Subject: Radio-controlled robot with a gripper arm for our robotics clubs

Hello,

We run after-school robotics clubs and would like a small wheeled robot with a gripper arm. A child drives it from a phone over Bluetooth up to a game piece, picks the piece up off the floor and carries it away. We need about 100 a year. It should be middle-priced: solid enough for club use, but not laboratory equipment.

The pieces are round, 35 mm across and 30 mm tall, and weigh up to 100 g. The robot must lift them at least 350 mm off the floor. It should still catch a piece when the driver is 25 mm off to either side. On the flat it should reach at least 0.7 m/s, even on a tired battery. It must not tip over when a child goes from full ahead to full astern with the arm stretched out.

With the arm down it has to fit a shelf space 600 mm deep, 260 mm wide and 450 mm high. Children carry it, so please keep it under 2.5 kg. It will run indoors, on dry hard floors and thin carpet, for 40 minutes of steady driving on a charge.

Wheels will be held and jaws will be jammed. Neither should burn anything out. One switch must cut all movement.

The older children will rebuild it and add to it, so the structure should stay open and accept the accessories we already own. These fix with 6-32 screws on circles of 19.56 mm and 38.1 mm, around 12.7 mm holes spaced 19.05 mm apart. The children also write their own control code, so the controller needs an ordinary USB socket.

Could you let us have a proposal?

Kind regards,
Club equipment manager

---

**What the game piece and the children ask for**

The arm's worst load is a 100 g piece held straight out. The frame's worst load is a full reversal in that same pose. The wheels and jaws must also survive a stall. At 100 robots a year, moulds for large parts don't pay, so I use stock sections, sheet and bought drives.

**Getting the piece off the floor**

1. **One boom on a high pivot.** The pivot is 239 mm above the floor and 147 mm behind the drive axle. With the boom 53 degrees down, the jaws grip about 9 mm above the floor, ahead of the wheels. Raising it 80 degrees brings the piece to about 445 mm. A parallel linkage or a wrist would keep the piece level, but adds joints or a third servo. I accept that the piece turns with the boom.

2. **A counterweight instead of a bigger servo.** The piece alone asks 0.1 kg × 9.81 × 0.335 m = 0.33 N m. Three skate wheels of 70 g, centred 138 mm behind the pivot, give back 0.21 × 9.81 × 0.138 = 0.28 N m. I estimate that 0.46 N m is left for the servo, against 0.6 rated and 1.7 at stall. Without the weights it would be about 0.74, above the rating.

3. **The servo turns the boom but doesn't carry it alone.** A splined hub shaft runs in a 12.7 mm bore ball bearing, in a cage round the servo. The shaft can slide 0.6 mm each way in the bearing, so the bearing and the servo don't fight endwise. The bearing plate's slots let it line up with the spline.

4. **Post and boom are 15.9 mm tube with a 12.7 mm bore.** A stalled servo bends the post with 1.7 N m. Over a section modulus of 232 mm³ that is 7 MPa. The post stands 38.1 mm left of centre, which puts the boom on the centreline.

**Holding a 35 mm piece**

5. **Two geared jaws, with the servo beside them.** A jaw on the servo's spline would get 0.4 N m at stall and put every sideways knock on the servo's bearing. A 10-tooth pinion on part of a 30-tooth gear triples the torque, and each jaw turns on its own brass bush. Equal parts of 42-tooth gears couple the jaws. The holding torque of 0.4 N m, shared by two jaws 30 mm from their pivots, gives about 6.7 N a side. A 1 N piece needs 1.6 N a side at a friction of 0.3.

6. **Seats of 32 mm for a 35 mm piece.** The jaws meet the piece on their seats' edges while still slightly open, so they squeeze it. At 49 degrees each, the tips are 105 mm apart.

**Driving without tipping**

7. **Two driven wheels and a trailing castor.** Four driven wheels would scrub in turns and need two more motors. The 116 rpm gearmotors on 152.4 mm wheels give 0.93 m/s at 12 V. Wheels of 100 mm would give only 0.61.

8. **The castor stands on a tail, 311 mm behind the axle.** With the boom level, the counterweight is centred 285 mm behind the axle, still ahead of the castor's contact. The frame slopes down 3.4 degrees to the rear, which saves 18 mm of fork. The swivel housing's top has the same slope, so the kingpin stands plumb.

9. **Reversal is tamed in the motor driver.** Full ahead to full astern takes 0.6 s: 2.3 kg × 1.85 / 0.6 = 7.1 N, or 0.27 N m a wheel. The driver caps each motor at 0.5 N m. I estimate that 0.7 would lift the castor.

**A frame that takes the club's accessories**

10. **Drilled 38.1 mm aluminium channel.** It carries the accessory pattern on three faces, and the packs sit in and on one rail. A folded tray would be cheaper in quantity, but the children couldn't take it apart and rebuild it. Two 228.6 mm rails and three 114.3 mm cross members are joined by tapped end mounts.

**Power that survives a stall**

11. **Three supplies with joined grounds.** These are 11.1 V for the motors, 6 V for the servos and a 5 V power bank for the controller. A stalled motor then can't reset the controller. The price is three packs to charge.

12. **Limits on each drive.** Each motor is held to 0.9 A RMS, which is 0.9² × 12 / 4.9 = 2 W in its winding. A servo that stalls for 0.2 s is backed off to its rated current. A two-pole switch cuts both drive supplies.

**How the pieces are made**

- Channels and beam: 6061-T6, sawn and drilled. The tail's legs are also milled back over the castor.
- Mounts, clamps, tube hubs, wheel hubs, right-angle clamp and cage plates: 6061-T6, milled. Slits and tapped cross holes need a second set-up or a jig.
- Tubes, hub shaft, swivel housing and castor spacers: 6061-T6, turned. The hub shaft's spline is broached.
- Gripper bracket (6061-T6) and castor fork (5052-H32): laser-cut and bent. The bracket needs an inside radius of three thicknesses.
- Wheel discs, gripper plate and jaws: ABS sheet, routed. The servo window and pivot seats are cut in one set-up, because they fix the gear centres.
- Pinion and jaw bushes: brass, turned. The pinion is also hobbed and broached.
- Motor caps: acetal, turned. Tyres: natural rubber, pressed in a simple turned mould.
- Boards: FR4, with components soldered on.
- Bought: gearmotors, servos, bearings, skate wheels, packs, switch, connectors, grommets and screws.

**Leads**

- Motor leads run through grommets in the cross members to the driver board.
- The boom servo's lead winds down the post under a tie.
- The gripper's lead runs through the boom tube and leaves it at the pivot in a slack loop.
- The USB cable crosses under the driver board, clear of the counterweight.
- The servo, servo-pack and switch plugs are keyed, and none fits another kind's socket.

**Order of assembly**

1. Fit the end mounts, the tail and the post's foot to the cross members, then join the rails.
2. Fit motor clamps, gearmotors, caps, hubs and wheels, then the finished castor.
3. Clamp the post; fit switch, boards and packs.
4. Build the cage round its servo, fit the hub shaft, then tighten the bearing plate. Clamp the cage on the post.
5. Add the right-angle clamp, boom tube and rear channel.
6. Build the gripper and clamp it on the boom's tip.
7. Thread the weights on the beam and bolt it on. Plug in the leads.

For service, the packs lift off hook-and-loop pads once the strap is open, and each driven wheel comes off with four screws.

**Check against the brief**

| Target | Verdict |
|---|---|
| 100 g piece, 35 mm across | Estimated at 0.46 of the rated 0.6 N m; lift and grip to be tested |
| Lift 350 mm | Met: about 445 mm |
| 25 mm off-centre | Room between the tips: (105 − 35) / 2 = 35 mm a side; whether a closing jaw centres the piece is to be tested |
| 0.7 m/s on a tired battery | Not shown: 0.76 m/s unloaded at the 9.9 V cut-off leaves 0.06 m/s for rolling drag and the driver's voltage drop. That loss is to be measured; if it is larger, the robot needs a faster gearmotor |
| No tipping on reversal | To be tested |
| Shelf 600 × 260 × 450 mm | Met: about 500 × 235 × 395 mm |
| Under 2.5 kg | 2.3 kg estimated without the leads; to be weighed |
| 40 minutes | 1.5 Ah / 1.8 A = 50 minutes at both motors' rated current and the full nominal capacity; to be tested |
| Hard floors and thin carpet | To be tested on carpet, as the lowest screws clear a hard floor by only 3.5 mm; if they catch, the boom's lowest position must be raised |
| Stall survival | Limited electrically; heating to be tested |
| One switch | It cuts the power of all four drives; not met until the boom has its hold and is tested to stay put |
| Accessories, Bluetooth, USB | Hole pattern and USB socket met; the radio board's Bluetooth module isn't specified yet, and its link to a phone is to be tested |
| Middle price | Not costed |

Weak spots that I accept:

- The jaws' pivot screws pass only about 3.5 mm above the floor, so thick carpet will catch them.
- The wheels have no encoders, so programmed turns are timed.
- If the boom overruns, its outer weight lands on the tail at 88.4 degrees.
- The gears and servos are unsealed.

The boom has no brake, and when the power goes, up to 0.46 N m can swing it down on a child's hand. A friction hold against that would make the servo lift 2 × 0.46 = 0.92 N m, above its rated 0.6. So the loaded boom's pull must first come under 0.3 N m. That takes at least 0.16 / (9.81 × 0.138) = 0.12 kg more where the weights are, or a lighter gripper. On top of 2.3 kg and the leads, 0.12 kg leaves almost nothing below 2.5 kg. How to balance the boom within that limit, and where the hold sits and how hard it grips, have still to be worked out. Before any robot goes to the clubs, the boom needs better balance and a friction hold that works without power, within the servo's rated 0.6 N m and tested both with a piece in the jaws and without. The model doesn't have the better balance or the friction hold yet.

design.py (build123d, millimetres) builds the pieces and their assembly, and ends with product, the parts list, where each made piece names the folder of its shop programs. Its other words: bodies: what moves as one, the first standing still; joins: how the copies of a body hold; joints: a tree, each at 0 in the pose drawn; holds_by: the pair that keeps a setting, or hand, or load; stops: copies that meet at the end of a range; couples: gears, screws, belts and cables; rolls: how it runs on the floor; cables: drawn only; order: each copy with the way it comes from, and how far; show: about six seconds of the product at work; along: threaded on before the wire is fixed; in_place: wound, tied or threaded where it sits; yearly: how many are made in a year; spec: the ratings, loads, sizes and flows of such a product; drives: what moves each axis; tools: tool points with their payload. Part 1 of 3:

FILE: design.py
"""Boom and gripper bot: two driven wheels, a castor, and a counterweighted boom with a geared gripper.

The frame is an inch-sized channel system. The jaws point to -y; the robot's left is +x.
"""

import math
from collections import namedtuple

from build123d import *


INCH = 25.4

# Threads: major diameter and pitch
UNC6 = (3.5, 0.794)  # 6-32 UNC
UNC4 = (2.85, 0.635)  # 4-40 UNC
M3 = (3.0, 0.5)
M4 = (4.0, 0.7)
M12 = (12.0, 0.75)
SCREW_LENGTH = {"1/4": 6.35, "5/16": 7.9, "3/8": 9.5, "7/16": 11.1, "1/2": 12.7, "3/4": 19.05, "1-1/2": 38.1}
NUT_FLATS, NUT_T = 7.9, 2.8
SMALL_HOLE, SINK_D, SINK_ANGLE = 3.0, 5.7, 82.0  # seat of a 4-40 flat head, ASME B18.6.3
SEMS_WASHER = (9.5, 0.8)  # captive on the wheel screws: 700 N press the ABS with 13 MPa

# Channel and its hole pattern
CHANNEL = 1.5 * INCH
WALL = 2.29
PITCH = 0.75 * INCH
BIG_HOLE, HOLE = 12.7, 3.6
LINK_HOLE = 4.1
HUB_R = 0.77 * INCH / 2  # 0.770 in hub pattern
HUB_XY = HUB_R * math.cos(math.radians(45))
WIDE_XY = PITCH * math.cos(math.radians(45))  # 1.5 in hub pattern
END_HOLE = PITCH - WIDE_XY
CHAMFER, INSIDE_R = 0.3, 1.6

# Frame; y and z count from the drive axle
RAKE = 3.4  # the frame slopes down to the castor
RAIL_L, CROSS_L = 12 * PITCH, 6 * PITCH
RAIL_X = (CROSS_L + CHANNEL) / 2
RAIL_Y = -(END_HOLE + PITCH / 2)
RAIL_Z = 15.0
DECK_Z = RAIL_Z + CHANNEL
MID_Z = RAIL_Z + CHANNEL / 2
CROSS_Y = [RAIL_Y + k * PITCH for k in (5, 8, 11)]
MOUNT_W, MOUNT_T, MOUNT_H, MOUNT_EAR = 33.35, 3.6, 8.9, 6.6
GROMMET_BORE, GROMMET_FLANGE_D, GROMMET_BEAD_D, GROMMET_LIP = 9.5, 14.7, 13.5, 1.0

# Drive
WHEEL_D = 6 * INCH
DISC_D, DISC_T, DISC_X = 147.4, 6.35, 107.0
TYRE_W, TYRE_LIP_D, TYRE_EDGE = 9.5, 140.0, 0.8
TYRE_STRETCH, TYRE_PINCH = 1.0, 0.5
MOTOR_D, MOTOR_X = 22.0, 96.0
GEARBOX_L, MOTOR_FLANGE_L, CAN_L = 18.0, 3.5, 32.0
MOTOR_SHAFT_D, MOTOR_SHAFT_L, MOTOR_FLAT = 4.0, 15.0, 1.5
MOTOR_RPM = 116
VENT = (1.5, 6.0, 5.5)  # a window in each side of the can, with the magnet behind it
CAP_D, CAP_L, CAP_DOME, CAP_START, CAP_DEPTH = 24.5, 30.5, 2.8, 31.0, 27.0
CAP_EDGE, CAP_FLAT_D = 2.0, 8.0
CAP_MOUTH, CAP_BORE, CAP_LAND = MOTOR_D + 0.2, MOTOR_D - 0.1, 19.0
CAP_LEAD_D, CAP_LEAD_Z = 5.0, 24.0
CLAMP_T, CLAMP_R, CLAMP_PAD = 8.0, 14.5, 26.0
CLAMP_LUG, CLAMP_PINCH, CLAMP_DROP = 11.0, 16.8, 20.5
CLAMP_BORE, CLAMP_THREAD = 22.02, 5.4
SLIT = 2.0
HUB_T, HUB_D, HUB_LOBE, HUB_BORE = 7.4, 19.2, 3.3, 4.02
PILOT_D, PILOT_L = 12.6, 2.5

# Skate wheels
SKATE_D, SKATE_W, SKATE_BORE, SKATE_PRESS = 73.7, 23.4, 14.4, 0.08
SKATE_HUB_R, SKATE_RIM_R, SKATE_SINK, SKATE_SLOTS = 13.2, 21.5, 1.6, 6
SKATE_KEYS, SKATE_KEY_R, SKATE_KEY = 12, 26.5, (6.5, 3.2, 0.9)
BEARING_608 = (8.0, 22.0, 7.0, 12.5)  # bore, outside, width, inner ring
BEARING_695 = (5.0, 13.0, 4.0, 7.6)
BEARING_R1212 = (12.7, 19.05, 3.97, 14.6)

# Castor
TAIL_Y = RAIL_Y + RAIL_L
SWIVEL_AT = 5 * PITCH
TAIL_FULL, TAIL_LOW, TAIL_LEG = 48.0, 62.0, 15.0  # the legs are cut back over the castor's swing
SWIVEL_D, SWIVEL_H, SWIVEL_HOLE, SWIVEL_THREAD = 26.0, 15.0, 11.0, 7.0
SWIVEL_SEAT, SWIVEL_MOUTH, SWIVEL_FLOAT, SWIVEL_BLANK = 12.99, 13.4, 0.05, SWIVEL_H + 1
KING_SPACER = (5.1, 7.5, 2.0)  # bore, outside, length
KING_COLLAR_D, KING_RELIEF = SWIVEL_HOLE - 0.4, 0.4
SWIVEL_SPAN = BEARING_695[2] + KING_SPACER[2]
SHEET, BEND_R = 2.0, 2.0
FORK_IN, FORK_CROWN, FORK_EYE_R, TRAIL = 30.0, 24.0, 9.0, 19.0
KING_HOLE, AXLE_HOLE = 5.3, 6.3
AXLE_SPACER = (6.1, 12.0, (FORK_IN - SKATE_W) / 2)
SLEEVE_D, SLEEVE_L, SLEEVE_LEAD = BEARING_608[0] + 0.008, SKATE_W / 2, 0.8  # an m5 seat
SWIVEL_Y = TAIL_Y + SWIVEL_AT
SWIVEL_TOP = WHEEL_D / 2 + (DECK_Z - WALL) * math.cos(math.radians(RAKE)) - SWIVEL_Y * math.sin(math.radians(RAKE))  # above the floor
FORK_DROP = SWIVEL_TOP - SWIVEL_H - KING_SPACER[2] - SKATE_D / 2

# Tubes and their clamps
TUBE_D, TUBE_BORE, TUBE_SEAT = 5 / 8 * INCH, 12.7, 15.9  # 5/8 in tube
POST_L, BOOM_L = 4 * INCH, 6 * INCH
POST_X, POST_Y = 2 * PITCH, CROSS_Y[1]
COLLAR_H, COLLAR_R, COLLAR_LOBE = 12.7, 10.2, 2.9
COLLAR_LUG, COLLAR_PINCH, COLLAR_REACH = 9.0, 14.3, 17.6
COLLAR_THREAD, COLLAR_XY = UNC4, 7.5  # leaves 1.2 to the bore, which 6-32 on the 0.770 in pattern would break into

# Standard servo; z counts from the underside of its flange, x from the spline
SERVO_L, SERVO_W, SERVO_MID = 40.0, 20.0, 10.0
SERVO_BELOW, SERVO_FLANGE_T, SERVO_TOP, SERVO_BOSS = 26.6, 2.5, 10.0, 12.0
SERVO_FLANGE_L, SERVO_FLANGE_W, SERVO_HOLES = 54.0, 18.6, (48.0, 10.0)
SERVO_LEAD_Z = -22.0
SPLINE_D, SPLINE_ROOT, SPLINE_TEETH, SPLINE_Z, SPLINE_L = 5.9, 5.4, 24, 12.2, 3.8
SPLINE_PLAY = 0.04
WINDOW_PLAY, NOTCH_W, NOTCH_L = 0.4, 4.4, 3.6
CASE_SCREW_XY, CASE_SCREW_D = (17.0, 7.0), 3.2

# Bearing cage
CAGE_L, CAGE_HALF = INCH, 16.75
CAGE_PLATE_T = 3.5
SIDE_T, SIDE_EAR_H, SIDE_EAR_L, SIDE_WAIST = 4.0, 6.1, 4.0, 22.4
SERVO_PLATE_W, SERVO_PLATE_L, CAGE_PAD = 27.0, 57.0, 7.6
BEARING_RING_D, BEARING_RING_H, BEARING_ARM, BEARING_LIP_D = 24.4, 5.4, 5.4, 17.0
BEARING_SEAT, CAGE_SLOT = 19.04, (4.8, 4.2)  # the slots let the bearing line up with the servo's spline
FLANGE_D, FLANGE_T, FLANGE_Z = INCH, 5.1, 1.5 * INCH
SHAFT_D, SHAFT_SEAT_D, SHAFT_SHOULDER_D = 12.6, 12.68, 14.4
SHAFT_FLOAT = 0.6  # the shaft slides in its bearing, so that the servo alone holds it endwise
SHAFT_BORE, SHAFT_SOCKET, SHAFT_WEB, SCREW_M3_HOLE = 8.0, 5.0, 2.0, 3.2
PIVOT_Z = DECK_Z + POST_L + CAGE_HALF
CAGE_X = POST_X + CAGE_L / 2

# Boom; y counts from the pivot, toward the tail
BOOM_DOWN, BOOM_STOP = 53.0, 88.4  # the controller lifts by 80; at the stop the outer weight lands on the tail channel, clear of boards and leads
TUBE_START, TUBE_RISE = 26.5, 11.0  # the tube passes above the pivot
TIP_Y = -(TUBE_START + BOOM_L)
KNUCKLE_X = CAGE_X - FLANGE_Z
KNUCKLE_T, KNUCKLE_FLAT, BORE_RUNOUT = 6.35, 0.6, 0.2
MINI, MINI_WALL, MINI_HOLES = 12.7, 1.6, 12
MINI_L, MINI_Y, MINI_ROW = MINI_HOLES * HUB_R, -1.5 * HUB_R, 7.7
BEAM_W, BEAM_T, BEAM_HOLES, BEAM_LAP = 12.7, 6.35, 10, 2
BEAM_L = BEAM_HOLES * HUB_R
BEAM_Y = MINI_Y + MINI_L - BEAM_LAP * HUB_R
BEAM_X = (MINI + BEAM_T) / 2

# Gripper; y counts from the servo's middle, z from the top of the plate
GRIP_ALONG, GRIP_ABOVE, GRIP_ANGLE = 112.5, 18.5, 50.0  # from the boom's tip
BRACKET_IN, BRACKET_FRONT = 33.5, 11.5
BRACKET_R = 3 * SHEET
BRACKET_HOLES = [(x, y) for x in (-5.0, 5.0) for y in (19.0, 37.0)]
PLATE_T, PLATE_W, PLATE_BACK, PLATE_TAIL_W, PLATE_TAIL = 6.35, 74.0, 23.5, 38.0, 44.0
PLATE_CORNER, PLATE_NOSE, PLATE_THROAT = -13.0, (25.0, -28.5), (16.0, -22.5)
PLATE_HOLES, SPARE_HOLE = [(32.0, 18.5), (32.0, -10.0)], 2.5
GRIP_WINDOW_PLAY, GRIP_LEAD = 0.1, 0.4
Gear = namedtuple("Gear", "teeth module pressure_angle shift backlash tip root")
MESH = Gear(42, 1.0, 20.0, 0.0, 0.12, 22.0, 19.6)
SECTOR = Gear(30, 1.25, 25.0, -0.1, 0.1, 19.8, 17.0)
PINION = Gear(10, 1.25, 25.0, 0.1, 0.14, 7.6, 4.8)
MESH_COUNT, SECTOR_COUNT = 7, 7
JAW_X = MESH.teeth * MESH.module / 2
PINION_SPAN = (SECTOR.teeth + PINION.teeth) * PINION.module / 2
PINION_ANGLE = math.degrees(math.acos((SERVO_MID - JAW_X) / PINION_SPAN))
JAW_Y = -PINION_SPAN * math.sin(math.radians(PINION_ANGLE))
JAW_T, JAW_OPEN, JAW_BORE, JAW_PLAY = 6.35, 49.0, 6.2, 0.35
JAW_STOP, HORN_FACE, HORN_W = 51.0, (20.0, 41.0), 6.0
PINION_SOCKET = 4.6  # blind, so that the screw's head sits on a web
PINION_T, JAW_TOP = JAW_T, SERVO_FLANGE_T - SPLINE_Z  # the pinion bears on the jaw's whole thickness
JAW_L, JAW_HUB_R, JAW_SEAT_R, JAW_SEAT_Y, JAW_GAP = 60.0, 9.0, 16.0, -29.5, 0.05
JAW_HOLE, JAW_NOTCH = (-10.5, -47.5), (3.6, -52.0)
BUSH_D, BUSH_BORE, BUSH_FLANGE_D, BUSH_L = 6.1, 3.2, 12.0, JAW_T + JAW_PLAY
INSERT_D, INSERT_L = 4.0, 4.0  # M3 heat-set insert
SPIGOT_SEAT, SPIGOT_D, SPIGOT_L = 7.0, 6.95, PLATE_T - INSERT_L  # the bush is centred in the plate and bears on the insert
BUSH_FLANGE_T = -JAW_TOP - PLATE_T - 0.05
WASHER = (3.2, 9.0, 0.8)

# Boards: corner on the deck, size, spacer length, and mounting holes on the deck's pattern
BOARD_T, BOARD_HOLE, BOARD_CORNER = 1.6, 3.2, 1.5
CONTROL_AT, CONTROL_SIZE, CONTROL_LIFT = (-44.3, 84.0), (68.6, 53.3), 15.0
CONTROL_HOLES = [(-PITCH - WIDE_XY, CROSS_Y[0] + WIDE_XY), (WIDE_XY, CROSS_Y[0] + WIDE_XY), (WIDE_XY - 2 * PITCH, CROSS_Y[1] - WIDE_XY), (WIDE_XY, CROSS_Y[1] - WIDE_XY)]
SERVO_BOARD_AT, SERVO_BOARD_SIZE, LOW_LIFT = (24.8, 61.5), (26.6, 50.0), 10.0
SERVO_BOARD_HOLES = [(POST_X + s * PITCH / 2, CROSS_Y[0]) for s in (-1, 1)]
DRIVER_AT, DRIVER_SIZE = (-30.0, 168.0), (80.0, 57.0)  # it ends short of the counterweight's sweep, with its tall parts to one side
DRIVER_HOLES = [(s * (2 * PITCH - WIDE_XY), CROSS_Y[2] + t * WIDE_XY) for s in (-1, 1) for t in (-1, 1)]
RADIO_SIZE = (42.0, 29.0)

PIN, GRIP = 0.64, 0.04  # a header's square pin, and by how much sprung contacts close on what they hold
PIN_PITCH, HEADER_H, PIN_L, STRIP_H, STRIP_WAYS = 2.54, 2.5, 6.0, 8.5, 10
CONTACT_DEPTH, PIN_HOLE = PIN_L + 0.3, 1.0
# No plug fits another's shroud, or its own the wrong way round
Plug = namedtuple("Plug", "ways pitch pin length width height")
SERVO_PLUG = Plug(3, PIN_PITCH, PIN, 7.9, 2.6, 14.0)
PACK_PLUG = Plug(2, 2.5, PIN, 5.7, 4.1, 8.0)  # JST XH
BALANCE_PLUG = Plug(4, 2.5, PIN, 10.7, 4.1, 8.0)  # JST XH; its live contacts are female and lie inside the housing
SWITCH_PLUG = Plug(2, 3.96, 1.14, 6.2, 6.8, 13.0)  # JST VH
KEY_BEVEL, SHROUD_PLAY, SHROUD_WALL = 0.9, 0.1, 0.75
USB_AT, USB_SIZE, USB_PROUD = 38.0, (16.2, 12.0, 11.0), 6.3  # USB type B
USB_LEG_X, USB_LEG_Y, USB_LEG_HOLE = 10.3, 6.02, 2.3
CONTROL_STRIP, RADIO_STRIP = (30.2, 50.8), (21.0, 3.0)
RADIO_HEADERS = [(3.0, 9.0, 90), (14.0, 8.0, 0)]  # x, y, turn: to the driver, to the servo board
SERVO_ROW = 9.0
SERVO_HEADERS = [(x, SERVO_ROW, 90) for x in (4.0, 9.0, 16.0)]  # boom servo, serial, gripper servo
PACK_HEADER = (22.3, SERVO_ROW, 90)
SWITCH_HEADER, SWITCH_LEG_HOLE = (14.6, 28.0, 0), 1.7
DRIVER_HEADER = (9.0, 4.0, 0)
TERMINAL_AT, TERMINAL_WAYS, TERMINAL_PITCH, TERMINAL_SIZE = (30.0, 5.5), 6, 5.08, (7.6, 10.0)
XT30_AT, XT30_SIZE, XT30_GRIP = (75.0, 16.0), (5.2, 10.2, 9.0), 6.0
TERMINAL_HOLE, XT30_PITCH, XT30_HOLE = 1.6, 5.0, 1.8

# Packs in the left rail
PAD_T = 1.5
CELL_D, CELL_L, CELLS, NIMH_Y = 14.5, 50.5, 5, 48.0  # AA cells
SLEEVE_DIP = 1.2
BANK_SIZE, BANK_Y = (24.0, 90.0, 28.5), 124.0
LIPO_SIZE, LIPO_EDGE = (30.0, 88.0, 21.0), 4.0
LIPO_LEAD_D, LIPO_LEAD_Y, BALANCE_Y = 2.4, 138.0, 194.0  # the leads leave the sleeve's sides, and the strap holds them to the pack
STRAP_W, STRAP_T, STRAP_Y = 12.0, 1.0, (CROSS_Y[1] + CROSS_Y[2]) / 2
FLOOR_Z = RAIL_Z + WALL
LIPO_Z = FLOOR_Z + BANK_SIZE[2] + 2 * PAD_T

# The tie on the post, a core of the servo leads, and a lead of the 6 V supply
TIE_Z, TIE_W, TIE_T, CORE_D, SUPPLY_D = 46.0, 2.5, 1.0, 1.2, 1.6
TIE_LEAD_Y, TIE_SUPPLY_Y = -(TUBE_D + CORE_D) / 2 - 0.1, (TUBE_D + SUPPLY_D) / 2 + 0.1
TWIST_PITCH, TWIST_STEP = 24.0, 60  # the lay of the boom servo's lead, and the degrees between its points

BOTTOM = (Align.CENTER, Align.CENTER, Align.MIN)


def polar(r, angle):
    return r * math.cos(math.radians(angle)), r * math.sin(math.radians(angle))


def square(half):
    return [(-half, -half), (half, -half), (half, half), (-half, half)]


HUB_DIAGONALS = square(HUB_XY)
HUB_AXES = [polar(HUB_R, a) for a in (0, 90, 180, 270)]
COLLAR_HOLES = square(COLLAR_XY)
SERVO_SCREWS = [(SERVO_MID + i * SERVO_HOLES[0] / 2, j * SERVO_HOLES[1] / 2) for i in (-1, 1) for j in (-1, 1)]
SPLINE = [polar((SPLINE_ROOT if k % 2 else SPLINE_D) / 2, k * 180 / SPLINE_TEETH) for k in range(2 * SPLINE_TEETH)]
SPLINE_SOCKET = [polar((SPLINE_ROOT if k % 2 else SPLINE_D) / 2 + SPLINE_PLAY / 2, k * 180 / SPLINE_TEETH) for k in range(2 * SPLINE_TEETH)]


def pattern_holes(cells, stations):
    """The channel pattern about the x axis as (x, y, diameter): what lies between the large holes, and what stands at them."""
    holes = []
    for k in cells:
        holes += [(k * PITCH + x, s * xy, HOLE) for xy in (HUB_XY, WIDE_XY) for x in (xy, PITCH - xy) for s in (-1, 1)]
        holes.append(((k + 0.5) * PITCH, 0, LINK_HOLE))
    for k in stations:
        holes += [(k * PITCH, 0, BIG_HOLE), (k * PITCH, HUB_R, HOLE), (k * PITCH, -HUB_R, HOLE)]
    return holes


def channel_holes(length):
    count = round(length / PITCH)
    return pattern_holes(range(count), range(1, count))


TAIL_SIDE_HOLES = [h for h in channel_holes(CROSS_L) if h[0] < TAIL_FULL - 2.5]
POST_HOLES = [(CROSS_L / 2 + POST_X + x, y) for x, y in COLLAR_HOLES]
DECK_HOLES = [h for h in channel_holes(CROSS_L) if all(math.dist(h[:2], p) > SINK_D for p in POST_HOLES)]


def hole_sketch(holes):
    with BuildSketch() as sketch:
        for d in sorted({h[2] for h in holes}):
            with Locations(*[h[:2] for h in holes if h[2] == d]):
                Circle(d / 2)
    return sketch.sketch


def blind_thread(thread, depth):
    """A tapped hole below z = 0, with the drill's run-out under it."""
    d, pitch = thread
    core, drilled = round((d - pitch) / 0.05) * 0.05, depth + 1.6 * pitch
    with BuildPart() as hole:
        with BuildSketch(Plane.XZ):
            Polygon((0, 0), (0, -drilled - 0.18 * core), (core / 2, -drilled), (core / 2, -depth), (d / 2, -depth), (d / 2, 0), align=None)
        revolve(axis=Axis.Z)
    return hole.part


def sink_depth(d):
    """How far under the face a countersink has narrowed to that diameter."""
    return (SINK_D - d) / 2 / math.tan(math.radians(SINK_ANGLE / 2))


def countersunk_hole(depth):
    """Below z = 0, for a 4-40 flat head, whose cone centres the screw."""
    with BuildPart() as hole:
        with BuildSketch(Plane.XZ):
            Polygon((0, 0), (0, -depth), (SMALL_HOLE / 2, -depth), (SMALL_HOLE / 2, -sink_depth(SMALL_HOLE)), (SINK_D / 2, 0), align=None)
        revolve(axis=Axis.Z)
    return hole.part


def round_edges(part, radius):
    return part.edges().filter_by(GeomType.CIRCLE).filter_by(lambda e: abs(e.radius - radius) < 0.01)


def inside_corners(sketch):
    """The vertices at which a sketch's outline turns inward."""
    face, found = sketch.face(), []
    for v in face.outer_wire().vertices():
        if sum(face.is_inside(Vector(v) + Vector(*polar(0.05, a + 1))) for a in range(0, 360, 10)) > 18.5:
            found.append(v)
    return found


# ---------------------------------------------------------------- frame


def channel(length, web_holes, side_holes, cut_back=False):
    """Along x, the web on z = 0, open upward."""
    with BuildPart() as part:
        with BuildSketch(Plane.YZ):
            Rectangle(CHANNEL, CHANNEL, align=(Align.CENTER, Align.MIN))
            with Locations((0, WALL)):
                Rectangle(CHANNEL - 2 * WALL, CHANNEL, align=(Align.CENTER, Align.MIN), mode=Mode.SUBTRACT)
        extrude(amount=length)
        if cut_back:
            with BuildSketch(Plane.XZ) as relief:
                Polygon((TAIL_FULL, CHANNEL), (TAIL_LOW, TAIL_LEG), (length, TAIL_LEG), (length, CHANNEL), align=None)
                fillet(relief.vertices().sort_by(Axis.X)[1], 8)
            extrude(amount=CHANNEL, both=True, mode=Mode.SUBTRACT)
        extrude(hole_sketch(web_holes), amount=WALL, dir=(0, 0, 1), mode=Mode.SUBTRACT)
        extrude(Plane.XZ * Pos(0, CHANNEL / 2) * hole_sketch(side_holes), amount=CHANNEL, both=True, mode=Mode.SUBTRACT)
    return part.part


def make_side_rail():
    return channel(RAIL_L, channel_holes(RAIL_L), channel_holes(RAIL_L))


def make_cross_member():
    with BuildPart() as part:
        add(channel(CROSS_L, DECK_HOLES, channel_holes(CROSS_L)))
        with Locations(*[(x, y, WALL) for x, y in POST_HOLES]):
            add(countersunk_hole(WALL), mode=Mode.SUBTRACT)
    return part.part


def make_tail_channel():
    return channel(CROSS_L, channel_holes(CROSS_L), TAIL_SIDE_HOLES, cut_back=True)


MOUNT_SIDE_HOLES = [(s, t * WIDE_XY) for s in (-1, 1) for t in (-1, 1)]


def make_four_way_mount():
    """Closes a channel's end: its ears take the corner screws, its face a hub pattern or a tube hub."""
    with BuildPart() as part:
        with BuildSketch():
            RectangleRounded(MOUNT_W, MOUNT_W, 0.5)
        extrude(amount=MOUNT_T)
        with BuildSketch(Plane.XY.offset(MOUNT_T)):
            with Locations(*square((MOUNT_W - MOUNT_EAR) / 2)):
                RectangleRounded(MOUNT_EAR, MOUNT_EAR, 0.5)
        extrude(amount=MOUNT_H - MOUNT_T)
        with Locations((0, 0, MOUNT_T)):
            Hole(BIG_HOLE / 2)
            with Locations(*COLLAR_HOLES):
                add(countersunk_hole(MOUNT_T), mode=Mode.SUBTRACT)
            with Locations(*HUB_AXES):
                Hole(UNC6[0] / 2)
        with Locations(*[(0, t * WIDE_XY, END_HOLE) for t in (-1, 1)]):
            Cylinder(UNC6[0] / 2, MOUNT_W, rotation=(0, 90, 0), mode=Mode.SUBTRACT)
    return part.part


# ---------------------------------------------------------------- drive


def pinch_holes(at, across, width):
    """Clearance on the side that the screw comes from, thread beyond the slit."""
    with BuildPart() as holes:
        with Locations(Plane(at, z_dir=across)):
            Cylinder(HOLE / 2, width / 2, align=BOTTOM)
            Cylinder(UNC6[0] / 2, width / 2, align=(Align.CENTER, Align.CENTER, Align.MAX))
    return holes.part


def make_motor_clamp():
    with BuildPart() as part:
        with BuildSketch() as outline:
            Circle(CLAMP_R)
            with Locations((0, RAIL_Z)):
                RectangleRounded(CLAMP_PAD, RAIL_Z - 3, 1, align=(Align.CENTER, Align.MAX))
            with Locations((0, -CLAMP_DROP)):
                RectangleRounded(CLAMP_LUG, 10, 0.8, align=(Align.CENTER, Align.MIN))
            Circle(CLAMP_BORE / 2, mode=Mode.SUBTRACT)
            Rectangle(SLIT, 2 * CLAMP_DROP, align=(Align.CENTER, Align.MAX), mode=Mode.SUBTRACT)
        extrude(amount=CLAMP_T)
        add(pinch_holes((0, -CLAMP_PINCH, CLAMP_T / 2), (1, 0, 0), CLAMP_LUG), mode=Mode.SUBTRACT)
        with Locations(*[Plane((s * PITCH / 2, RAIL_Z, CLAMP_T / 2), z_dir=(0, 1, 0)) for s in (-1, 1)]):
            add(blind_thread(UNC6, CLAMP_THREAD), mode=Mode.SUBTRACT)
    return part.part


def make_gearbox():
    """The gearmotor's face lies on z = 0, its shaft points up."""
    with BuildPart() as part:
        with Locations((0, 0, -GEARBOX_L)):
            Cylinder(MOTOR_D / 2, GEARBOX_L, align=BOTTOM)
        chamfer(part.edges().group_by(Axis.Z)[-1], 0.4)
        Cylinder(7, 1.5, align=BOTTOM)
        with Locations((0, 0, 1.5)):
            Hole(MOTOR_SHAFT_D / 2 + 0.02, 9.6)
        with PolarLocations(9, 4, 45):
            Hole(1, 3)
    return part.part


def make_motor_flange():
    with BuildPart() as part:
        with Locations((0, 0, -GEARBOX_L - MOTOR_FLANGE_L)):
            Cylinder(MOTOR_D / 2, MOTOR_FLANGE_L, align=BOTTOM)
    return part.part


def make_motor():
    rear = -GEARBOX_L - MOTOR_FLANGE_L - CAN_L
    with BuildPart() as part:
        with Locations((0, 0, rear)):
            Cylinder(MOTOR_D / 2, CAN_L, align=BOTTOM)
        fillet(part.edges().filter_by(GeomType.CIRCLE), 0.6)
        with Locations((0, 0, rear + CAN_L - 1)):
            with PolarLocations(MOTOR_D / 2, 2):
                Box(*VENT, align=(Align.MAX, Align.CENTER, Align.MAX), mode=Mode.SUBTRACT)
        with Locations((0, 0, rear - 1.5)):
            Cylinder(3.2, 1.5, align=BOTTOM)
        with Locations(*[(0, s * 7, rear - 3) for s in (-1, 1)]):
            Box(2, 0.5, 3, align=BOTTOM)
    return part.part


def make_motor_shaft():
    with BuildPart() as part:
        with Locations((0, 0, -8)):
            Cylinder(MOTOR_SHAFT_D / 2 - 0.005, MOTOR_SHAFT_L + 8, align=BOTTOM)
        chamfer(part.edges().group_by(Axis.Z)[-1], CHAMFER)
        with Locations((0, MOTOR_FLAT, 3)):
            Box(MOTOR_SHAFT_D, 1, MOTOR_SHAFT_L, align=(Align.CENTER, Align.MIN, Align.MIN), mode=Mode.SUBTRACT)
    return part.part


def make_motor_cap():
    """Open at z = 0."""
    with BuildPart() as part:
        with BuildSketch(Plane.XZ) as section:
            Polygon((CAP_MOUTH / 2 + CHAMFER, 0), (CAP_D / 2, 0), (CAP_D / 2, CAP_L - CAP_DOME), (CAP_FLAT_D / 2, CAP_L), (0, CAP_L), (0, CAP_DEPTH), (CAP_BORE / 2 - 1.5, CAP_DEPTH),
                    (CAP_BORE / 2, CAP_DEPTH - 1.5), (CAP_BORE / 2, CAP_LAND), (CAP_MOUTH / 2, CAP_LAND - 1), (CAP_MOUTH / 2, CHAMFER), align=None)
            fillet(section.vertices().group_by(Axis.X)[-1].sort_by(Axis.Y)[-1], CAP_EDGE)
        revolve(axis=Axis.Z)
        with Locations(Plane((0, 0, CAP_LEAD_Z), z_dir=(0, 1, 0))):
            Cylinder(CAP_LEAD_D / 2, CAP_D, align=BOTTOM, mode=Mode.SUBTRACT)
    return part.part


def make_wheel_hub():
    with BuildPart() as part:
        with BuildSketch() as outline:
            Circle(HUB_D / 2)
            with Locations(*HUB_DIAGONALS):
                Circle(HUB_LOBE)
            fillet(inside_corners(outline.sketch), 2.2)
        extrude(amount=HUB_T)
        Cylinder(PILOT_D / 2, HUB_T + PILOT_L, align=BOTTOM)
        chamfer(part.edges().group_by(Axis.Z)[-1], CHAMFER)
        Hole(HUB_BORE / 2)
        with Locations(*HUB_DIAGONALS):
            Hole(UNC6[0] / 2)
        with Locations(Plane((0, 0, HUB_T / 2), z_dir=(0, 1, 0))):
            Cylinder(M4[0] / 2, HUB_D, align=BOTTOM, mode=Mode.SUBTRACT)
    return part.part


def make_wheel_disc():
    with BuildPart() as part:
        Cylinder(DISC_D / 2, DISC_T, align=BOTTOM)
        Hole(BIG_HOLE / 2)
        with PolarLocations(HUB_R, 8):
            Hole(HOLE / 2)
    return part.part


def make_tyre():
    """A U that wraps the disc's rim, at its moulded size; its middle plane is z = 0."""
    with BuildPart() as part:
        with BuildSketch(Plane.XZ):
            with Locations((TYRE_LIP_D / 2, 0)):
                RectangleRounded((WHEEL_D - TYRE_LIP_D) / 2, TYRE_W, TYRE_EDGE, align=(Align.MIN, Align.CENTER))
            Rectangle(DISC_D - TYRE_STRETCH, DISC_T - TYRE_PINCH, mode=Mode.SUBTRACT)
        revolve(axis=Axis.Z)
    return part.part


# ---------------------------------------------------------------- castor


def make_skate_core():
    """The spoked core of a 2.9 in skate wheel, with seats for 608 bearings; its middle plane is z = 0."""
    half, seat, sunk = SKATE_W / 2, (BEARING_608[1] - SKATE_PRESS) / 2, SKATE_W / 2 - SKATE_SINK
    with BuildPart() as part:
        with BuildSketch(Plane.XZ):
            Polygon((SKATE_BORE / 2, 0), (SKATE_RIM_R, 0), (SKATE_RIM_R, sunk), (SKATE_HUB_R, sunk), (SKATE_HUB_R, half), (seat, half),
                    (seat, half - BEARING_608[2]), (SKATE_BORE / 2, half - BEARING_608[2]), align=None)
            mirror(about=Plane.XZ)
        revolve(axis=Axis.Z)
        with BuildSketch():
            with PolarLocations(0, SKATE_SLOTS):
                SlotArc(Edge.make_circle(16.4, start_angle=-14, end_angle=14), 5)
        extrude(amount=SKATE_W, both=True, mode=Mode.SUBTRACT)
    return part.part


def make_skate_tread():
    half, sunk = SKATE_W / 2, SKATE_W / 2 - SKATE_SINK
    with BuildPart() as part:
        with BuildSketch(Plane.XZ):
            with BuildLine():
                Polyline((SKATE_D / 2, 0), (SKATE_RIM_R, 0), (SKATE_RIM_R, sunk))
                ThreePointArc((SKATE_RIM_R, sunk), (23.2, half - 0.5), (25.5, half - 0.1))
                ThreePointArc((25.5, half - 0.1), (33.5, 8.0), (SKATE_D / 2, 0))
            make_face()
            mirror(about=Plane.XZ)
        revolve(axis=Axis.Z)
        with BuildSketch(Plane.XY.offset(half - SKATE_KEY[2]), -Plane.XY.offset(SKATE_KEY[2] - half)):
            with PolarLocations(SKATE_KEY_R, SKATE_KEYS):
                SlotOverall(*SKATE_KEY[:2], rotation=90)
        extrude(amount=SKATE_KEY[2] + 1, mode=Mode.SUBTRACT)
    return part.part


def ring(bore, outside, length):
    with BuildPart() as part:
        Cylinder(outside / 2, length, align=BOTTOM)
        Hole(bore / 2)
    return part.part


def inner_ring(bearing):
    return ring(bearing[0], bearing[3], bearing[2])


def outer_ring(bearing):
    return ring(bearing[3] + 0.5, bearing[1], bearing[2])


def make_kingpin_spacer():
    """Its ends touch the inner rings only; its collar centres it in the housing until the kingpin is in."""
    with BuildPart() as part:
        add(ring(*KING_SPACER))
        with Locations((0, 0, KING_RELIEF)):
            add(ring(KING_SPACER[0], KING_COLLAR_D, KING_SPACER[2] - 2 * KING_RELIEF))
    return part.part


def make_axle_spacer():
    """The sleeve, below z = 0, is pressed through a wheel bearing and meets its twin; the flange leads into the fork."""
    with BuildPart() as part:
        Cylinder(AXLE_SPACER[1] / 2, AXLE_SPACER[2], align=BOTTOM)
        chamfer(part.edges().group_by(Axis.Z)[-1], SLEEVE_LEAD)
        Cylinder(SLEEVE_D / 2, SLEEVE_L, align=(Align.CENTER, Align.CENTER, Align.MAX))
        chamfer(part.edges().group_by(Axis.Z)[0], CHAMFER)
        Hole(AXLE_SPACER[0] / 2)
    return part.part


SWIVEL_FACE = Pos(0, 0, SWIVEL_H) * Rot(-RAKE, 0, 0)


def make_swivel_housing():
    """A bearing on each side of the shoulder: the lower one carries the robot, the upper one the hanging castor.
    The top slopes with the frame, so that the kingpin stands plumb."""
    width, seat, mouth = BEARING_695[2], SWIVEL_SEAT / 2, SWIVEL_MOUTH / 2
    with BuildPart() as part:
        with BuildSketch(Plane.XZ):
            Polygon((seat + CHAMFER, 0), (SWIVEL_D / 2 - CHAMFER, 0), (SWIVEL_D / 2, CHAMFER), (SWIVEL_D / 2, SWIVEL_BLANK), (mouth, SWIVEL_BLANK),
                    (mouth, SWIVEL_SPAN + width + 0.5), (seat, SWIVEL_SPAN + width), (seat, SWIVEL_SPAN - SWIVEL_FLOAT), (SWIVEL_HOLE / 2, SWIVEL_SPAN - SWIVEL_FLOAT),
                    (SWIVEL_HOLE / 2, width), (seat, width), (seat, CHAMFER), align=None)
        revolve(axis=Axis.Z)
        split(bisect_by=Plane(SWIVEL_FACE), keep=Keep.BOTTOM)
        with Locations(*[SWIVEL_FACE * Pos(x, y) for x, y in HUB_DIAGONALS]):
            add(blind_thread(UNC6, SWIVEL_THREAD), mode=Mode.SUBTRACT)
    return part.part


def bent_u(inside, front, rear, leg, radius):
    """Sheet bent to a U: the web on z = 0 from y = front to rear, and on each bend a leg of the given (y, z) outline."""
    with BuildPart() as part:
        with BuildSketch(Plane.XZ.offset(-rear)):
            RectangleRounded(inside + 2 * SHEET, 4 * (SHEET + radius), SHEET + radius, align=(Align.CENTER, Align.MIN))
            with Locations((0, SHEET)):
                RectangleRounded(inside, 4 * (SHEET + radius), radius, align=(Align.CENTER, Align.MIN), mode=Mode.SUBTRACT)
            Rectangle(2 * inside, SHEET + radius, align=(Align.CENTER, Align.MIN), mode=Mode.INTERSECT)
        extrude(amount=rear - front)
        for x in (inside / 2, -inside / 2 - SHEET):
            extrude(Plane.YZ.offset(x) * leg, amount=SHEET, dir=(1, 0, 0))
    return part.part


def fork_leg():
    root = SHEET + BEND_R
    with BuildSketch() as leg:
        Polygon((-FORK_CROWN / 2, root), (FORK_CROWN / 2, root), (FORK_CROWN / 2, root + 9), (TRAIL + polar(FORK_EYE_R, -18)[0], FORK_DROP + polar(FORK_EYE_R, -18)[1]),
                (TRAIL + polar(FORK_EYE_R, 153)[0], FORK_DROP + polar(FORK_EYE_R, 153)[1]), (-FORK_CROWN / 2, root + 9), align=None)
        with Locations((TRAIL, FORK_DROP)):
            Circle(FORK_EYE_R)
            Circle(AXLE_HOLE / 2, mode=Mode.SUBTRACT)
    return leg.sketch


def make_castor_fork():
    """Drawn with its legs up."""
    with BuildPart() as part:
        add(bent_u(FORK_IN, -FORK_CROWN / 2, FORK_CROWN / 2, fork_leg(), BEND_R))
        Hole(KING_HOLE / 2)
    return part.part


# ---------------------------------------------------------------- post and bearing cage


def tube(length):
    with BuildPart() as part:
        Cylinder(TUBE_D / 2, length, align=BOTTOM)
        Hole(TUBE_BORE / 2)
        chamfer(part.edges().filter_by(GeomType.CIRCLE), CHAMFER)
    return part.part


def make_post_tube():
    return tube(POST_L)


def make_boom_tube():
    return tube(BOOM_L)


def make_tube_hub():
    """A slit collar for 5/8 in tube, with four holes tapped through it."""
    with BuildPart() as part:
        with BuildSketch() as outline:
            Circle(COLLAR_R)
            with Locations(*COLLAR_HOLES):
                Circle(COLLAR_LOBE)
            RectangleRounded(COLLAR_REACH, COLLAR_LUG, 0.8, align=(Align.MIN, Align.CENTER))
            offset(amount=INSIDE_R)
            offset(amount=-INSIDE_R)
            Circle(TUBE_SEAT / 2, mode=Mode.SUBTRACT)
            Rectangle(2 * COLLAR_REACH, SLIT, align=(Align.MIN, Align.CENTER), mode=Mode.SUBTRACT)
        extrude(amount=COLLAR_H)
        add(pinch_holes((COLLAR_PINCH, 0, COLLAR_H / 2), (0, 1, 0), COLLAR_LUG), mode=Mode.SUBTRACT)
        with Locations(*COLLAR_HOLES):
            Hole(COLLAR_THREAD[0] / 2)
    return part.part


def servo_window(play):
    """The body's opening about its middle, notched for the lead's grommet and the flange's ribs."""
    with BuildSketch() as window:
        RectangleRounded(SERVO_L + 2 * play, SERVO_W + 2 * play, INSIDE_R)
        SlotOverall(SERVO_L + 2 * NOTCH_L + NOTCH_W / 2, NOTCH_W)
    return window.sketch


def make_servo_plate():
    """In the servo's coordinates: the flange lies on z = 0."""
    with BuildPart() as part:
        with BuildSketch(Plane.XY.offset(-CAGE_PLATE_T)) as outline:
            with Locations((SERVO_MID, 0)):
                RectangleRounded(SERVO_PLATE_L, SERVO_PLATE_W, 3)
            with Locations((-WIDE_XY, 0), (WIDE_XY, 0)):
                RectangleRounded(CAGE_PAD, 2 * CAGE_HALF, 1)
            fillet(inside_corners(outline.sketch), INSIDE_R)
            with Locations((SERVO_MID, 0)):
                add(servo_window(WINDOW_PLAY), mode=Mode.SUBTRACT)
        extrude(amount=CAGE_PLATE_T)
        with Locations(*square(WIDE_XY)):
            Hole(HOLE / 2)
        with Locations(*SERVO_SCREWS):
            Hole(UNC6[0] / 2)
    return part.part


def make_cage_side():
    """The outer face is z = 0; the four ears are tapped along x."""
    ear_y = CAGE_HALF - SIDE_EAR_H
    with BuildPart() as part:
        with BuildSketch() as outline:
            Polygon((CAGE_L / 2, CAGE_HALF), (CAGE_L / 2 - SIDE_EAR_L, CAGE_HALF), (CAGE_L / 2 - SIDE_EAR_L, SIDE_WAIST / 2), (0, SIDE_WAIST / 2), (0, 0),
                    (SIDE_WAIST / 2, 0), (SIDE_WAIST / 2, 5), (CAGE_L / 2, ear_y), align=None)
            mirror(about=Plane.YZ)
            mirror(about=Plane.XZ)
            fillet(inside_corners(outline.sketch), INSIDE_R)
        extrude(amount=SIDE_T)
        with Locations(*[(i * (CAGE_L - SIDE_EAR_L) / 2, j * (CAGE_HALF - SIDE_EAR_H / 2), 0) for i, j in square(1)]):
            Box(SIDE_EAR_L, SIDE_EAR_H, SIDE_EAR_H, align=BOTTOM)
        with Locations((0, 0, SIDE_T)):
            Hole(BIG_HOLE / 2)
            with Locations(*COLLAR_HOLES):
                add(countersunk_hole(SIDE_T), mode=Mode.SUBTRACT)
        with Locations(*[(0, t * WIDE_XY, CAGE_HALF - WIDE_XY) for t in (-1, 1)]):
            Cylinder(UNC6[0] / 2, CAGE_L, rotation=(0, 90, 0), mode=Mode.SUBTRACT)
    return part.part


def make_bearing_plate():
    """The outer face is z = 0; the bearing goes in from there."""
    with BuildPart() as part:
        with BuildSketch() as outline:
            Circle(BEARING_RING_D / 2)
            for angle in (45, -45):
                Rectangle(2 * PITCH, BEARING_ARM, rotation=angle)
            with Locations(*square(WIDE_XY)):
                RectangleRounded(CAGE_PAD, 2 * (CAGE_HALF - WIDE_XY), 0.8)
            fillet(inside_corners(outline.sketch), INSIDE_R)
            with Locations(*square(WIDE_XY)):
                SlotOverall(*CAGE_SLOT, mode=Mode.SUBTRACT)
        extrude(amount=CAGE_PLATE_T)
        Cylinder(BEARING_RING_D / 2, BEARING_RING_H, align=BOTTOM)
        Hole(BEARING_LIP_D / 2)
        Cylinder(BEARING_SEAT / 2, BEARING_R1212[2], align=BOTTOM, mode=Mode.SUBTRACT)
        chamfer(round_edges(part, BEARING_SEAT / 2).sort_by(Axis.Z)[0], CHAMFER)
    return part.part


BEARING_Z = CAGE_L + CAGE_PLATE_T
SHOULDER_Z = BEARING_Z + SHAFT_FLOAT
SEAT_Z = BEARING_Z - BEARING_R1212[2] - SHAFT_FLOAT
WEB_Z = SPLINE_Z + SHAFT_SOCKET + SHAFT_WEB


def make_hub_shaft():
    """In the servo's coordinates: splined at the foot, a hub pattern in the flange."""
    with BuildPart() as part:
        with BuildSketch(Plane.XZ):
            Polygon((0, SPLINE_Z), (SHAFT_D / 2 - CHAMFER, SPLINE_Z), (SHAFT_D / 2, SPLINE_Z + CHAMFER), (SHAFT_D / 2, SEAT_Z - CHAMFER), (SHAFT_SEAT_D / 2, SEAT_Z), (SHAFT_SEAT_D / 2, SHOULDER_Z),
                    (SHAFT_SHOULDER_D / 2, SHOULDER_Z), (SHAFT_SHOULDER_D / 2, FLANGE_Z - FLANGE_T), (FLANGE_D / 2, FLANGE_Z - FLANGE_T), (FLANGE_D / 2, FLANGE_Z), (0, FLANGE_Z), align=None)
        revolve(axis=Axis.Z)
        chamfer(round_edges(part, FLANGE_D / 2), CHAMFER)
        with Locations((0, 0, FLANGE_Z)):
            Hole(SHAFT_BORE / 2, FLANGE_Z - WEB_Z)
            Hole(SCREW_M3_HOLE / 2)
            with PolarLocations(HUB_R, 8):
                Hole(UNC6[0] / 2, FLANGE_T)
        with Locations((0, 0, SPLINE_Z)):
            Cylinder(SPLINE_ROOT / 2, SHAFT_SOCKET, align=BOTTOM, mode=Mode.SUBTRACT)
        with BuildSketch(Plane.XY.offset(SPLINE_Z)):
            Polygon(*SPLINE_SOCKET, align=None)
        extrude(amount=SPLINE_L + CHAMFER, mode=Mode.SUBTRACT)
    return part.part


def make_servo():
    """Standard-size case: three shells on four screws, slotted flanges with ribs, and the lead's grommet."""
    with BuildPart() as part:
        with BuildSketch(Plane.XY.offset(-SERVO_BELOW)):
            with Locations((SERVO_MID, 0)):
                RectangleRounded(SERVO_L, SERVO_W, 1.6)
        extrude(amount=SERVO_BELOW + SERVO_TOP - 2)
        chamfer(part.edges().group_by(Axis.Z)[0], 0.6)
        with BuildSketch(Plane.XY.offset(SERVO_TOP - 2)):
            Circle(SERVO_W / 2 - 0.6)
            Rectangle(SERVO_L - 15, SERVO_W - 3, align=(Align.MIN, Align.CENTER))
            with Locations((SERVO_L - 18, 0)):
                Circle(6)
        extrude(amount=2)
        Cylinder(6.5, SERVO_TOP + 0.8, align=BOTTOM)
        Cylinder(5, SERVO_BOSS, align=BOTTOM)
        with BuildSketch():
            with Locations((SERVO_MID, 0)):
                RectangleRounded(SERVO_FLANGE_L, SERVO_FLANGE_W, 1.2)
            for x, y in SERVO_SCREWS:
                with Locations((x, y)):
                    Circle(2.1, mode=Mode.SUBTRACT)
                with Locations((x + math.copysign(2.5, x), y)):
                    Rectangle(5, 2.4, mode=Mode.SUBTRACT)
        extrude(amount=SERVO_FLANGE_T)
        with BuildSketch(Plane.XZ):
            with Locations((SERVO_MID, SERVO_FLANGE_T)):
                Trapezoid(SERVO_L + 2 * NOTCH_L, 1.8, 27, align=(Align.CENTER, Align.MIN))
        extrude(amount=0.6, both=True)
        with Locations((SERVO_MID - SERVO_L / 2, 0, SERVO_LEAD_Z)):
            Box(2 * 3.2, 3.6, 4.5)
        for z in (-SERVO_BELOW + 5, -3):  # seams
            with BuildSketch(Plane.XY.offset(z + 2 * (z < -10))):
                with Locations((SERVO_MID, 0)):
                    Rectangle(SERVO_L + 1, SERVO_W + 1)
                    RectangleRounded(SERVO_L - 0.5, SERVO_W - 0.5, 1.4, mode=Mode.SUBTRACT)
            extrude(amount=0.3, mode=Mode.SUBTRACT)
        with Locations(*[(SERVO_MID + i * CASE_SCREW_XY[0], j * CASE_SCREW_XY[1], -SERVO_BELOW) for i, j in square(1)]):  # case screws
            Cylinder(CASE_SCREW_D / 2 + 0.4, 1.0, align=BOTTOM, mode=Mode.SUBTRACT)
            Cylinder(CASE_SCREW_D / 2, 1.0, align=BOTTOM)
            for turn in (0, 90):
                Box(2.0, 0.5, 0.7, rotation=(0, 0, turn), align=BOTTOM, mode=Mode.SUBTRACT)
        with Locations((0, 0, SERVO_BOSS)):
            Hole(4.05, 6)
    return part.part


def make_servo_output():
    with BuildPart() as part:
        with Locations((0, 0, SERVO_BOSS - 5.95)):
            Cylinder(4, SPLINE_Z - SERVO_BOSS + 5.95, align=BOTTOM)
        with BuildSketch(Plane.XY.offset(SPLINE_Z)):
            Polygon(*SPLINE, align=None)
        extrude(amount=SPLINE_L)
        with Locations((0, 0, SPLINE_Z + SPLINE_L)):
            Hole(M3[0] / 2, 8.5)
    return part.part


# ---------------------------------------------------------------- boom


KNUCKLE_PINCH = (-COLLAR_PINCH, -TUBE_START - COLLAR_H / 2, TUBE_RISE)


def make_right_angle_clamp():
    """In the boom's coordinates: a hub plate on the pivot, and a slit block for the tube."""
    face = KNUCKLE_X - KNUCKLE_T
    with BuildPart() as part:
        with BuildSketch(Plane.YZ.offset(face)):
            Circle(FLANGE_D / 2)
            Polygon(polar(FLANGE_D / 2, 70), (-TUBE_START, TUBE_RISE + COLLAR_R), (-TUBE_START, TUBE_RISE - COLLAR_R), polar(FLANGE_D / 2, 240), align=None)
            Circle(SHAFT_BORE / 2, mode=Mode.SUBTRACT)
            with Locations(*HUB_AXES):
                Circle(HOLE / 2, mode=Mode.SUBTRACT)
        extrude(amount=KNUCKLE_T)
        with BuildSketch(Plane.XZ.offset(TUBE_START).shift_origin((0, -TUBE_START, TUBE_RISE))):
            with Locations((KNUCKLE_X, 0)):
                Rectangle(KNUCKLE_X + COLLAR_R - KNUCKLE_FLAT, 2 * COLLAR_R, align=(Align.MAX, Align.CENTER))
            Rectangle(COLLAR_REACH, COLLAR_LUG, align=(Align.MAX, Align.CENTER))
            Rectangle(2 * COLLAR_REACH, SLIT, align=(Align.MAX, Align.CENTER), mode=Mode.SUBTRACT)
        extrude(amount=COLLAR_H)
        with Locations(Plane((0, -TUBE_START + BORE_RUNOUT, TUBE_RISE), x_dir=(-1, 0, 0), z_dir=(0, -1, 0))):
            Cylinder(TUBE_SEAT / 2, COLLAR_H + BORE_RUNOUT, align=BOTTOM, mode=Mode.SUBTRACT)
        add(pinch_holes(KNUCKLE_PINCH, (0, 0, 1), COLLAR_LUG), mode=Mode.SUBTRACT)
    return part.part


def row(count):
    return [(k + 0.5) * HUB_R for k in range(count)]


def make_mini_channel():
    """Along x, the web on z = 0, open upward."""
    with BuildPart() as part:
        with BuildSketch(Plane.YZ):
            Rectangle(MINI, MINI, align=(Align.CENTER, Align.MIN))
            with Locations((0, MINI_WALL)):
                Rectangle(MINI - 2 * MINI_WALL, MINI, align=(Align.CENTER, Align.MIN), mode=Mode.SUBTRACT)
        extrude(amount=MINI_L)
        with Locations(*[(x, 0) for x in row(MINI_HOLES)]):
            Hole(HOLE / 2)
        with Locations(*[(x, 0, MINI_ROW) for x in row(MINI_HOLES)]):
            Cylinder(HOLE / 2, MINI, rotation=(90, 0, 0), mode=Mode.SUBTRACT)
    return part.part


def make_beam():
    with BuildPart() as part:
        Box(BEAM_L, BEAM_W, BEAM_T, align=(Align.MIN, Align.CENTER, Align.MIN))
        with Locations(*[(x, 0) for x in row(BEAM_HOLES)]):
            Hole(HOLE / 2)
    return part.part

# ---------------------------------------------------------------- gripper


def on_leg(along, above):
    """A point of the boom, counted from its tip toward the jaws, as (y, z) of the gripper."""
    c, s = polar(1, GRIP_ANGLE)
    back, up = GRIP_ALONG - along, above - GRIP_ABOVE
    return back * c - up * s, back * s + up * c


def leg_edge_at(above, y=None, z=None):
    (y0, z0), (y1, z1) = on_leg(0, above), on_leg(1, above)
    k = (y - y0) / (y1 - y0) if z is None else (z - z0) / (z1 - z0)
    return y0 + k * (y1 - y0), z0 + k * (z1 - z0)


def bracket_leg():
    """The channel pattern, without the holes that the bend or the front edge would spoil."""
    root = SHEET + BRACKET_R
    holes = [(*on_leg(x, y), d) for x, y, d in pattern_holes(range(6), range(1, 6)) if d != LINK_HOLE]
    with BuildSketch() as leg:
        Polygon((BRACKET_FRONT, root), (PLATE_TAIL, root), (PLATE_TAIL, root + 6), leg_edge_at(-CHANNEL / 2, z=root + 14), on_leg(0, -CHANNEL / 2), on_leg(0, CHANNEL / 2), leg_edge_at(CHANNEL / 2, y=BRACKET_FRONT), align=None)
        fillet(leg.vertices().filter_by(lambda v: v.Y > root + 1), 5)
        add(hole_sketch([h for h in holes if h[1] - h[2] / 2 > root + (3 * SHEET if h[0] < PLATE_TAIL - 6 else 15) and h[0] - h[2] / 2 > BRACKET_FRONT + SHEET]), mode=Mode.SUBTRACT)
    return leg.sketch


def make_gripper_bracket():
    """In the gripper's coordinates."""
    with BuildPart() as part:
        add(bent_u(BRACKET_IN, BRACKET_FRONT, PLATE_TAIL, bracket_leg(), BRACKET_R))
        with Locations(*BRACKET_HOLES):
            Hole(SCREW_M3_HOLE / 2)
    return part.part


GRIP_SERVO_SCREWS = [(x - SERVO_MID, y) for x, y in SERVO_SCREWS]
JAW_PIVOTS = [(JAW_X, JAW_Y), (-JAW_X, JAW_Y)]
PLATE_SPARE_HOLES = [(s * x, y) for x, y in PLATE_HOLES for s in (-1, 1)]


def make_gripper_plate():
    with BuildPart() as part:
        with BuildSketch(Plane.XY.offset(-PLATE_T)) as outline:
            Polygon((0, PLATE_NOSE[1]), PLATE_NOSE, (PLATE_W / 2, PLATE_CORNER), (PLATE_W / 2, PLATE_BACK), (PLATE_TAIL_W / 2, PLATE_BACK), (PLATE_TAIL_W / 2, PLATE_TAIL), (0, PLATE_TAIL), align=None)
            mirror(about=Plane.YZ)
            with BuildSketch(mode=Mode.SUBTRACT):
                with BuildLine():
                    throat = ThreePointArc((-PLATE_THROAT[0], PLATE_NOSE[1]), (0, PLATE_THROAT[1]), (PLATE_THROAT[0], PLATE_NOSE[1]))
                    Line(throat @ 1, throat @ 0)
                make_face()
            fillet(outline.vertices(), 4)
            add(servo_window(GRIP_WINDOW_PLAY), mode=Mode.SUBTRACT)
        extrude(amount=PLATE_T)
        chamfer(part.faces().sort_by(Axis.Z)[-1].inner_wires()[0].edges(), GRIP_LEAD)
        with Locations(*GRIP_SERVO_SCREWS, *BRACKET_HOLES):
            Hole(UNC4[0] / 2)
        with Locations(*[Plane((x, y, -PLATE_T), z_dir=(0, 0, -1)) for x, y in JAW_PIVOTS]):
            CounterBoreHole(INSERT_D / 2, SPIGOT_SEAT / 2, SPIGOT_L)
        with Locations(*PLATE_SPARE_HOLES):
            Hole(SPARE_HOLE / 2)
    return part.part


def tooth_gap(gear):
    """The room between two involute teeth, about the x axis."""
    pitch_r, alpha = gear.teeth * gear.module / 2, math.radians(gear.pressure_angle)
    base_r, involute = pitch_r * math.cos(alpha), lambda a: math.tan(a) - a

    def flank(r, side):
        tooth = (math.pi / 2 + 2 * gear.shift * math.tan(alpha) - gear.backlash / gear.module) / gear.teeth + involute(alpha) - involute(math.acos(min(base_r / r, 1)))
        return polar(r, side * math.degrees(math.pi / gear.teeth - tooth))

    low, high = pitch_r + (gear.shift - 1) * gear.module, gear.tip + 0.2 * gear.module
    with BuildSketch() as gap:
        with BuildLine():
            for side in (-1, 1):
                for start, end in ((low, pitch_r), (pitch_r, high)):
                    ThreePointArc(flank(start, side), flank((start + end) / 2, side), flank(end, side))
            ThreePointArc(flank(low, -1), (gear.root, 0), flank(low, 1))
            ThreePointArc(flank(high, -1), (high, 0), flank(high, 1))
        make_face()
    return gap.sketch


def sector(gear, first_gap, count):
    """count teeth, clockwise from the gap at that angle."""
    span = count * 360 / gear.teeth
    with BuildSketch() as face:
        with BuildLine():
            rim = CenterArc((0, 0), gear.tip, first_gap - span, span)
            Polyline(rim @ 1, (0, 0), rim @ 0)
        make_face()
        with PolarLocations(0, count + 1, first_gap - span, span, endpoint=True):
            add(tooth_gap(gear), mode=Mode.SUBTRACT)
    return face.sketch


def stop_horn(last_gap):
    """Follows the idle jaw's last tooth; at JAW_STOP its hollow face lies on the tips of the other jaw's sector."""
    other = Vector(polar(2 * JAW_X, 180 - JAW_STOP))
    face = [other + Vector(polar(SECTOR.tip, a - JAW_STOP)) for a in (HORN_FACE[0], sum(HORN_FACE) / 2, HORN_FACE[1])]
    with BuildSketch() as horn:
        with BuildLine():
            ThreePointArc(*face)
            Polyline(face[-1], face[-1] + Vector(polar(HORN_W, HORN_FACE[1] - JAW_STOP - 20)), polar(JAW_HUB_R - 1, 40), (0, 0), polar(MESH.root, last_gap), polar(MESH.root, last_gap - 6), face[0])
        make_face()
    return horn.sketch


def jaw_outline(driven):
    """About the pivot; the finger points to -y and closes on x = -JAW_X."""
    step, shut = 360 / MESH.teeth, JAW_GAP - JAW_X
    first_gap = 180 + (1.25 if driven else 0.75) * step
    cusp = (-JAW_X + polar(JAW_SEAT_R, 30)[0], JAW_SEAT_Y + polar(JAW_SEAT_R, 30)[1])
    seat_end = (shut, JAW_SEAT_Y - JAW_SEAT_R)
    heel, last_gap = polar(MESH.root, first_gap), first_gap - MESH_COUNT * step
    with BuildSketch() as outline:
        with BuildLine():
            ThreePointArc((JAW_HUB_R, 0), (7.2, -23), (-1, -43))
            ThreePointArc((-1, -43), (-9.5, -53.6), (shut, -JAW_L))
            Line((shut, -JAW_L), seat_end)
            ThreePointArc(seat_end, (-JAW_X + polar(JAW_SEAT_R, -30)[0], JAW_SEAT_Y + polar(JAW_SEAT_R, -30)[1]), cusp)
            ThreePointArc(cusp, (-6.3, -14), (-4.2, -7.5))
            ThreePointArc((-4.2, -7.5), (-4.4, -4.9), (-6.6, heel[1]))
            Polyline((-6.6, heel[1]), heel, (0, 0), (JAW_HUB_R, 0))
        make_face()
        Circle(JAW_HUB_R)
        add(sector(MESH, first_gap, MESH_COUNT))
        if driven:
            add(sector(SECTOR, PINION_ANGLE + 1.5 * 360 / SECTOR.teeth, SECTOR_COUNT))
            Polygon((0, 0), polar(15, PINION_ANGLE), polar(MESH.root - 0.1, last_gap - 2), polar(MESH.root, last_gap), polar(15, 160), align=None)
        else:
            add(stop_horn(last_gap))
        with Locations((shut, JAW_NOTCH[1])):
            Circle(JAW_NOTCH[0] / 2, mode=Mode.SUBTRACT)
        with Locations(JAW_HOLE):
            Circle(SPARE_HOLE / 2, mode=Mode.SUBTRACT)
        Circle(JAW_BORE / 2, mode=Mode.SUBTRACT)
    return outline.sketch


def make_driven_jaw():
    with BuildPart() as part:
        extrude(jaw_outline(True), amount=JAW_T, dir=(0, 0, -1))
    return part.part


def make_idle_jaw():
    with BuildPart() as part:
        extrude(jaw_outline(False), amount=JAW_T, dir=(0, 0, -1))
        mirror(about=Plane.YZ, mode=Mode.REPLACE)
    return part.part


def make_pinion():
    """A tooth stands on the x axis."""
    with BuildPart() as part:
        with BuildSketch():
            Circle(PINION.tip)
            with PolarLocations(0, PINION.teeth, 180 / PINION.teeth):
                add(tooth_gap(PINION), mode=Mode.SUBTRACT)
        extrude(amount=PINION_T)
        Hole(SCREW_M3_HOLE / 2)
        Cylinder(SPLINE_ROOT / 2, PINION_SOCKET, align=BOTTOM, mode=Mode.SUBTRACT)
        with BuildSketch():
            Polygon(*SPLINE_SOCKET, align=None)
        extrude(amount=SPLINE_L + CHAMFER, mode=Mode.SUBTRACT)
    return part.part


def make_jaw_bush():
    """The spigot lies below z = 0, the flange on it."""
    with BuildPart() as part:
        Cylinder(BUSH_FLANGE_D / 2, BUSH_FLANGE_T, align=BOTTOM)
        Cylinder(BUSH_D / 2, BUSH_FLANGE_T + BUSH_L, align=BOTTOM)
        Cylinder(SPIGOT_D / 2, SPIGOT_L, align=(Align.CENTER, Align.CENTER, Align.MAX))
        chamfer(part.edges().group_by(Axis.Z)[-1] + part.edges().group_by(Axis.Z)[0], CHAMFER)
        Hole(BUSH_BORE / 2)
    return part.part


# ---------------------------------------------------------------- boards, plugs and packs


def terminal_x(n):
    return (n - (TERMINAL_WAYS + 1) / 2) * TERMINAL_PITCH


def on_board(holes, corner):
    return [(x - corner[0], y - corner[1]) for x, y in holes]


def board(size, holes, legs=()):
    """legs: the holes for the connectors' thick legs, as (x, y, diameter)."""
    with BuildPart() as part:
        with BuildSketch():
            RectangleRounded(*size, BOARD_CORNER, align=Align.MIN)
            if holes:
                with Locations(*holes):
                    Circle(BOARD_HOLE / 2, mode=Mode.SUBTRACT)
            if legs:
                add(hole_sketch(legs), mode=Mode.SUBTRACT)
        extrude(amount=BOARD_T)
    return part.part


def make_controller_board():
    return board(CONTROL_SIZE, on_board(CONTROL_HOLES, CONTROL_AT), [(USB_LEG_X - USB_PROUD, USB_AT + s * USB_LEG_Y, USB_LEG_HOLE) for s in (-1, 1)])


def make_servo_board():
    return board(SERVO_BOARD_SIZE, on_board(SERVO_BOARD_HOLES, SERVO_BOARD_AT), [(SWITCH_HEADER[0] + s * SWITCH_PLUG.pitch / 2, SWITCH_HEADER[1], SWITCH_LEG_HOLE) for s in (-1, 1)])
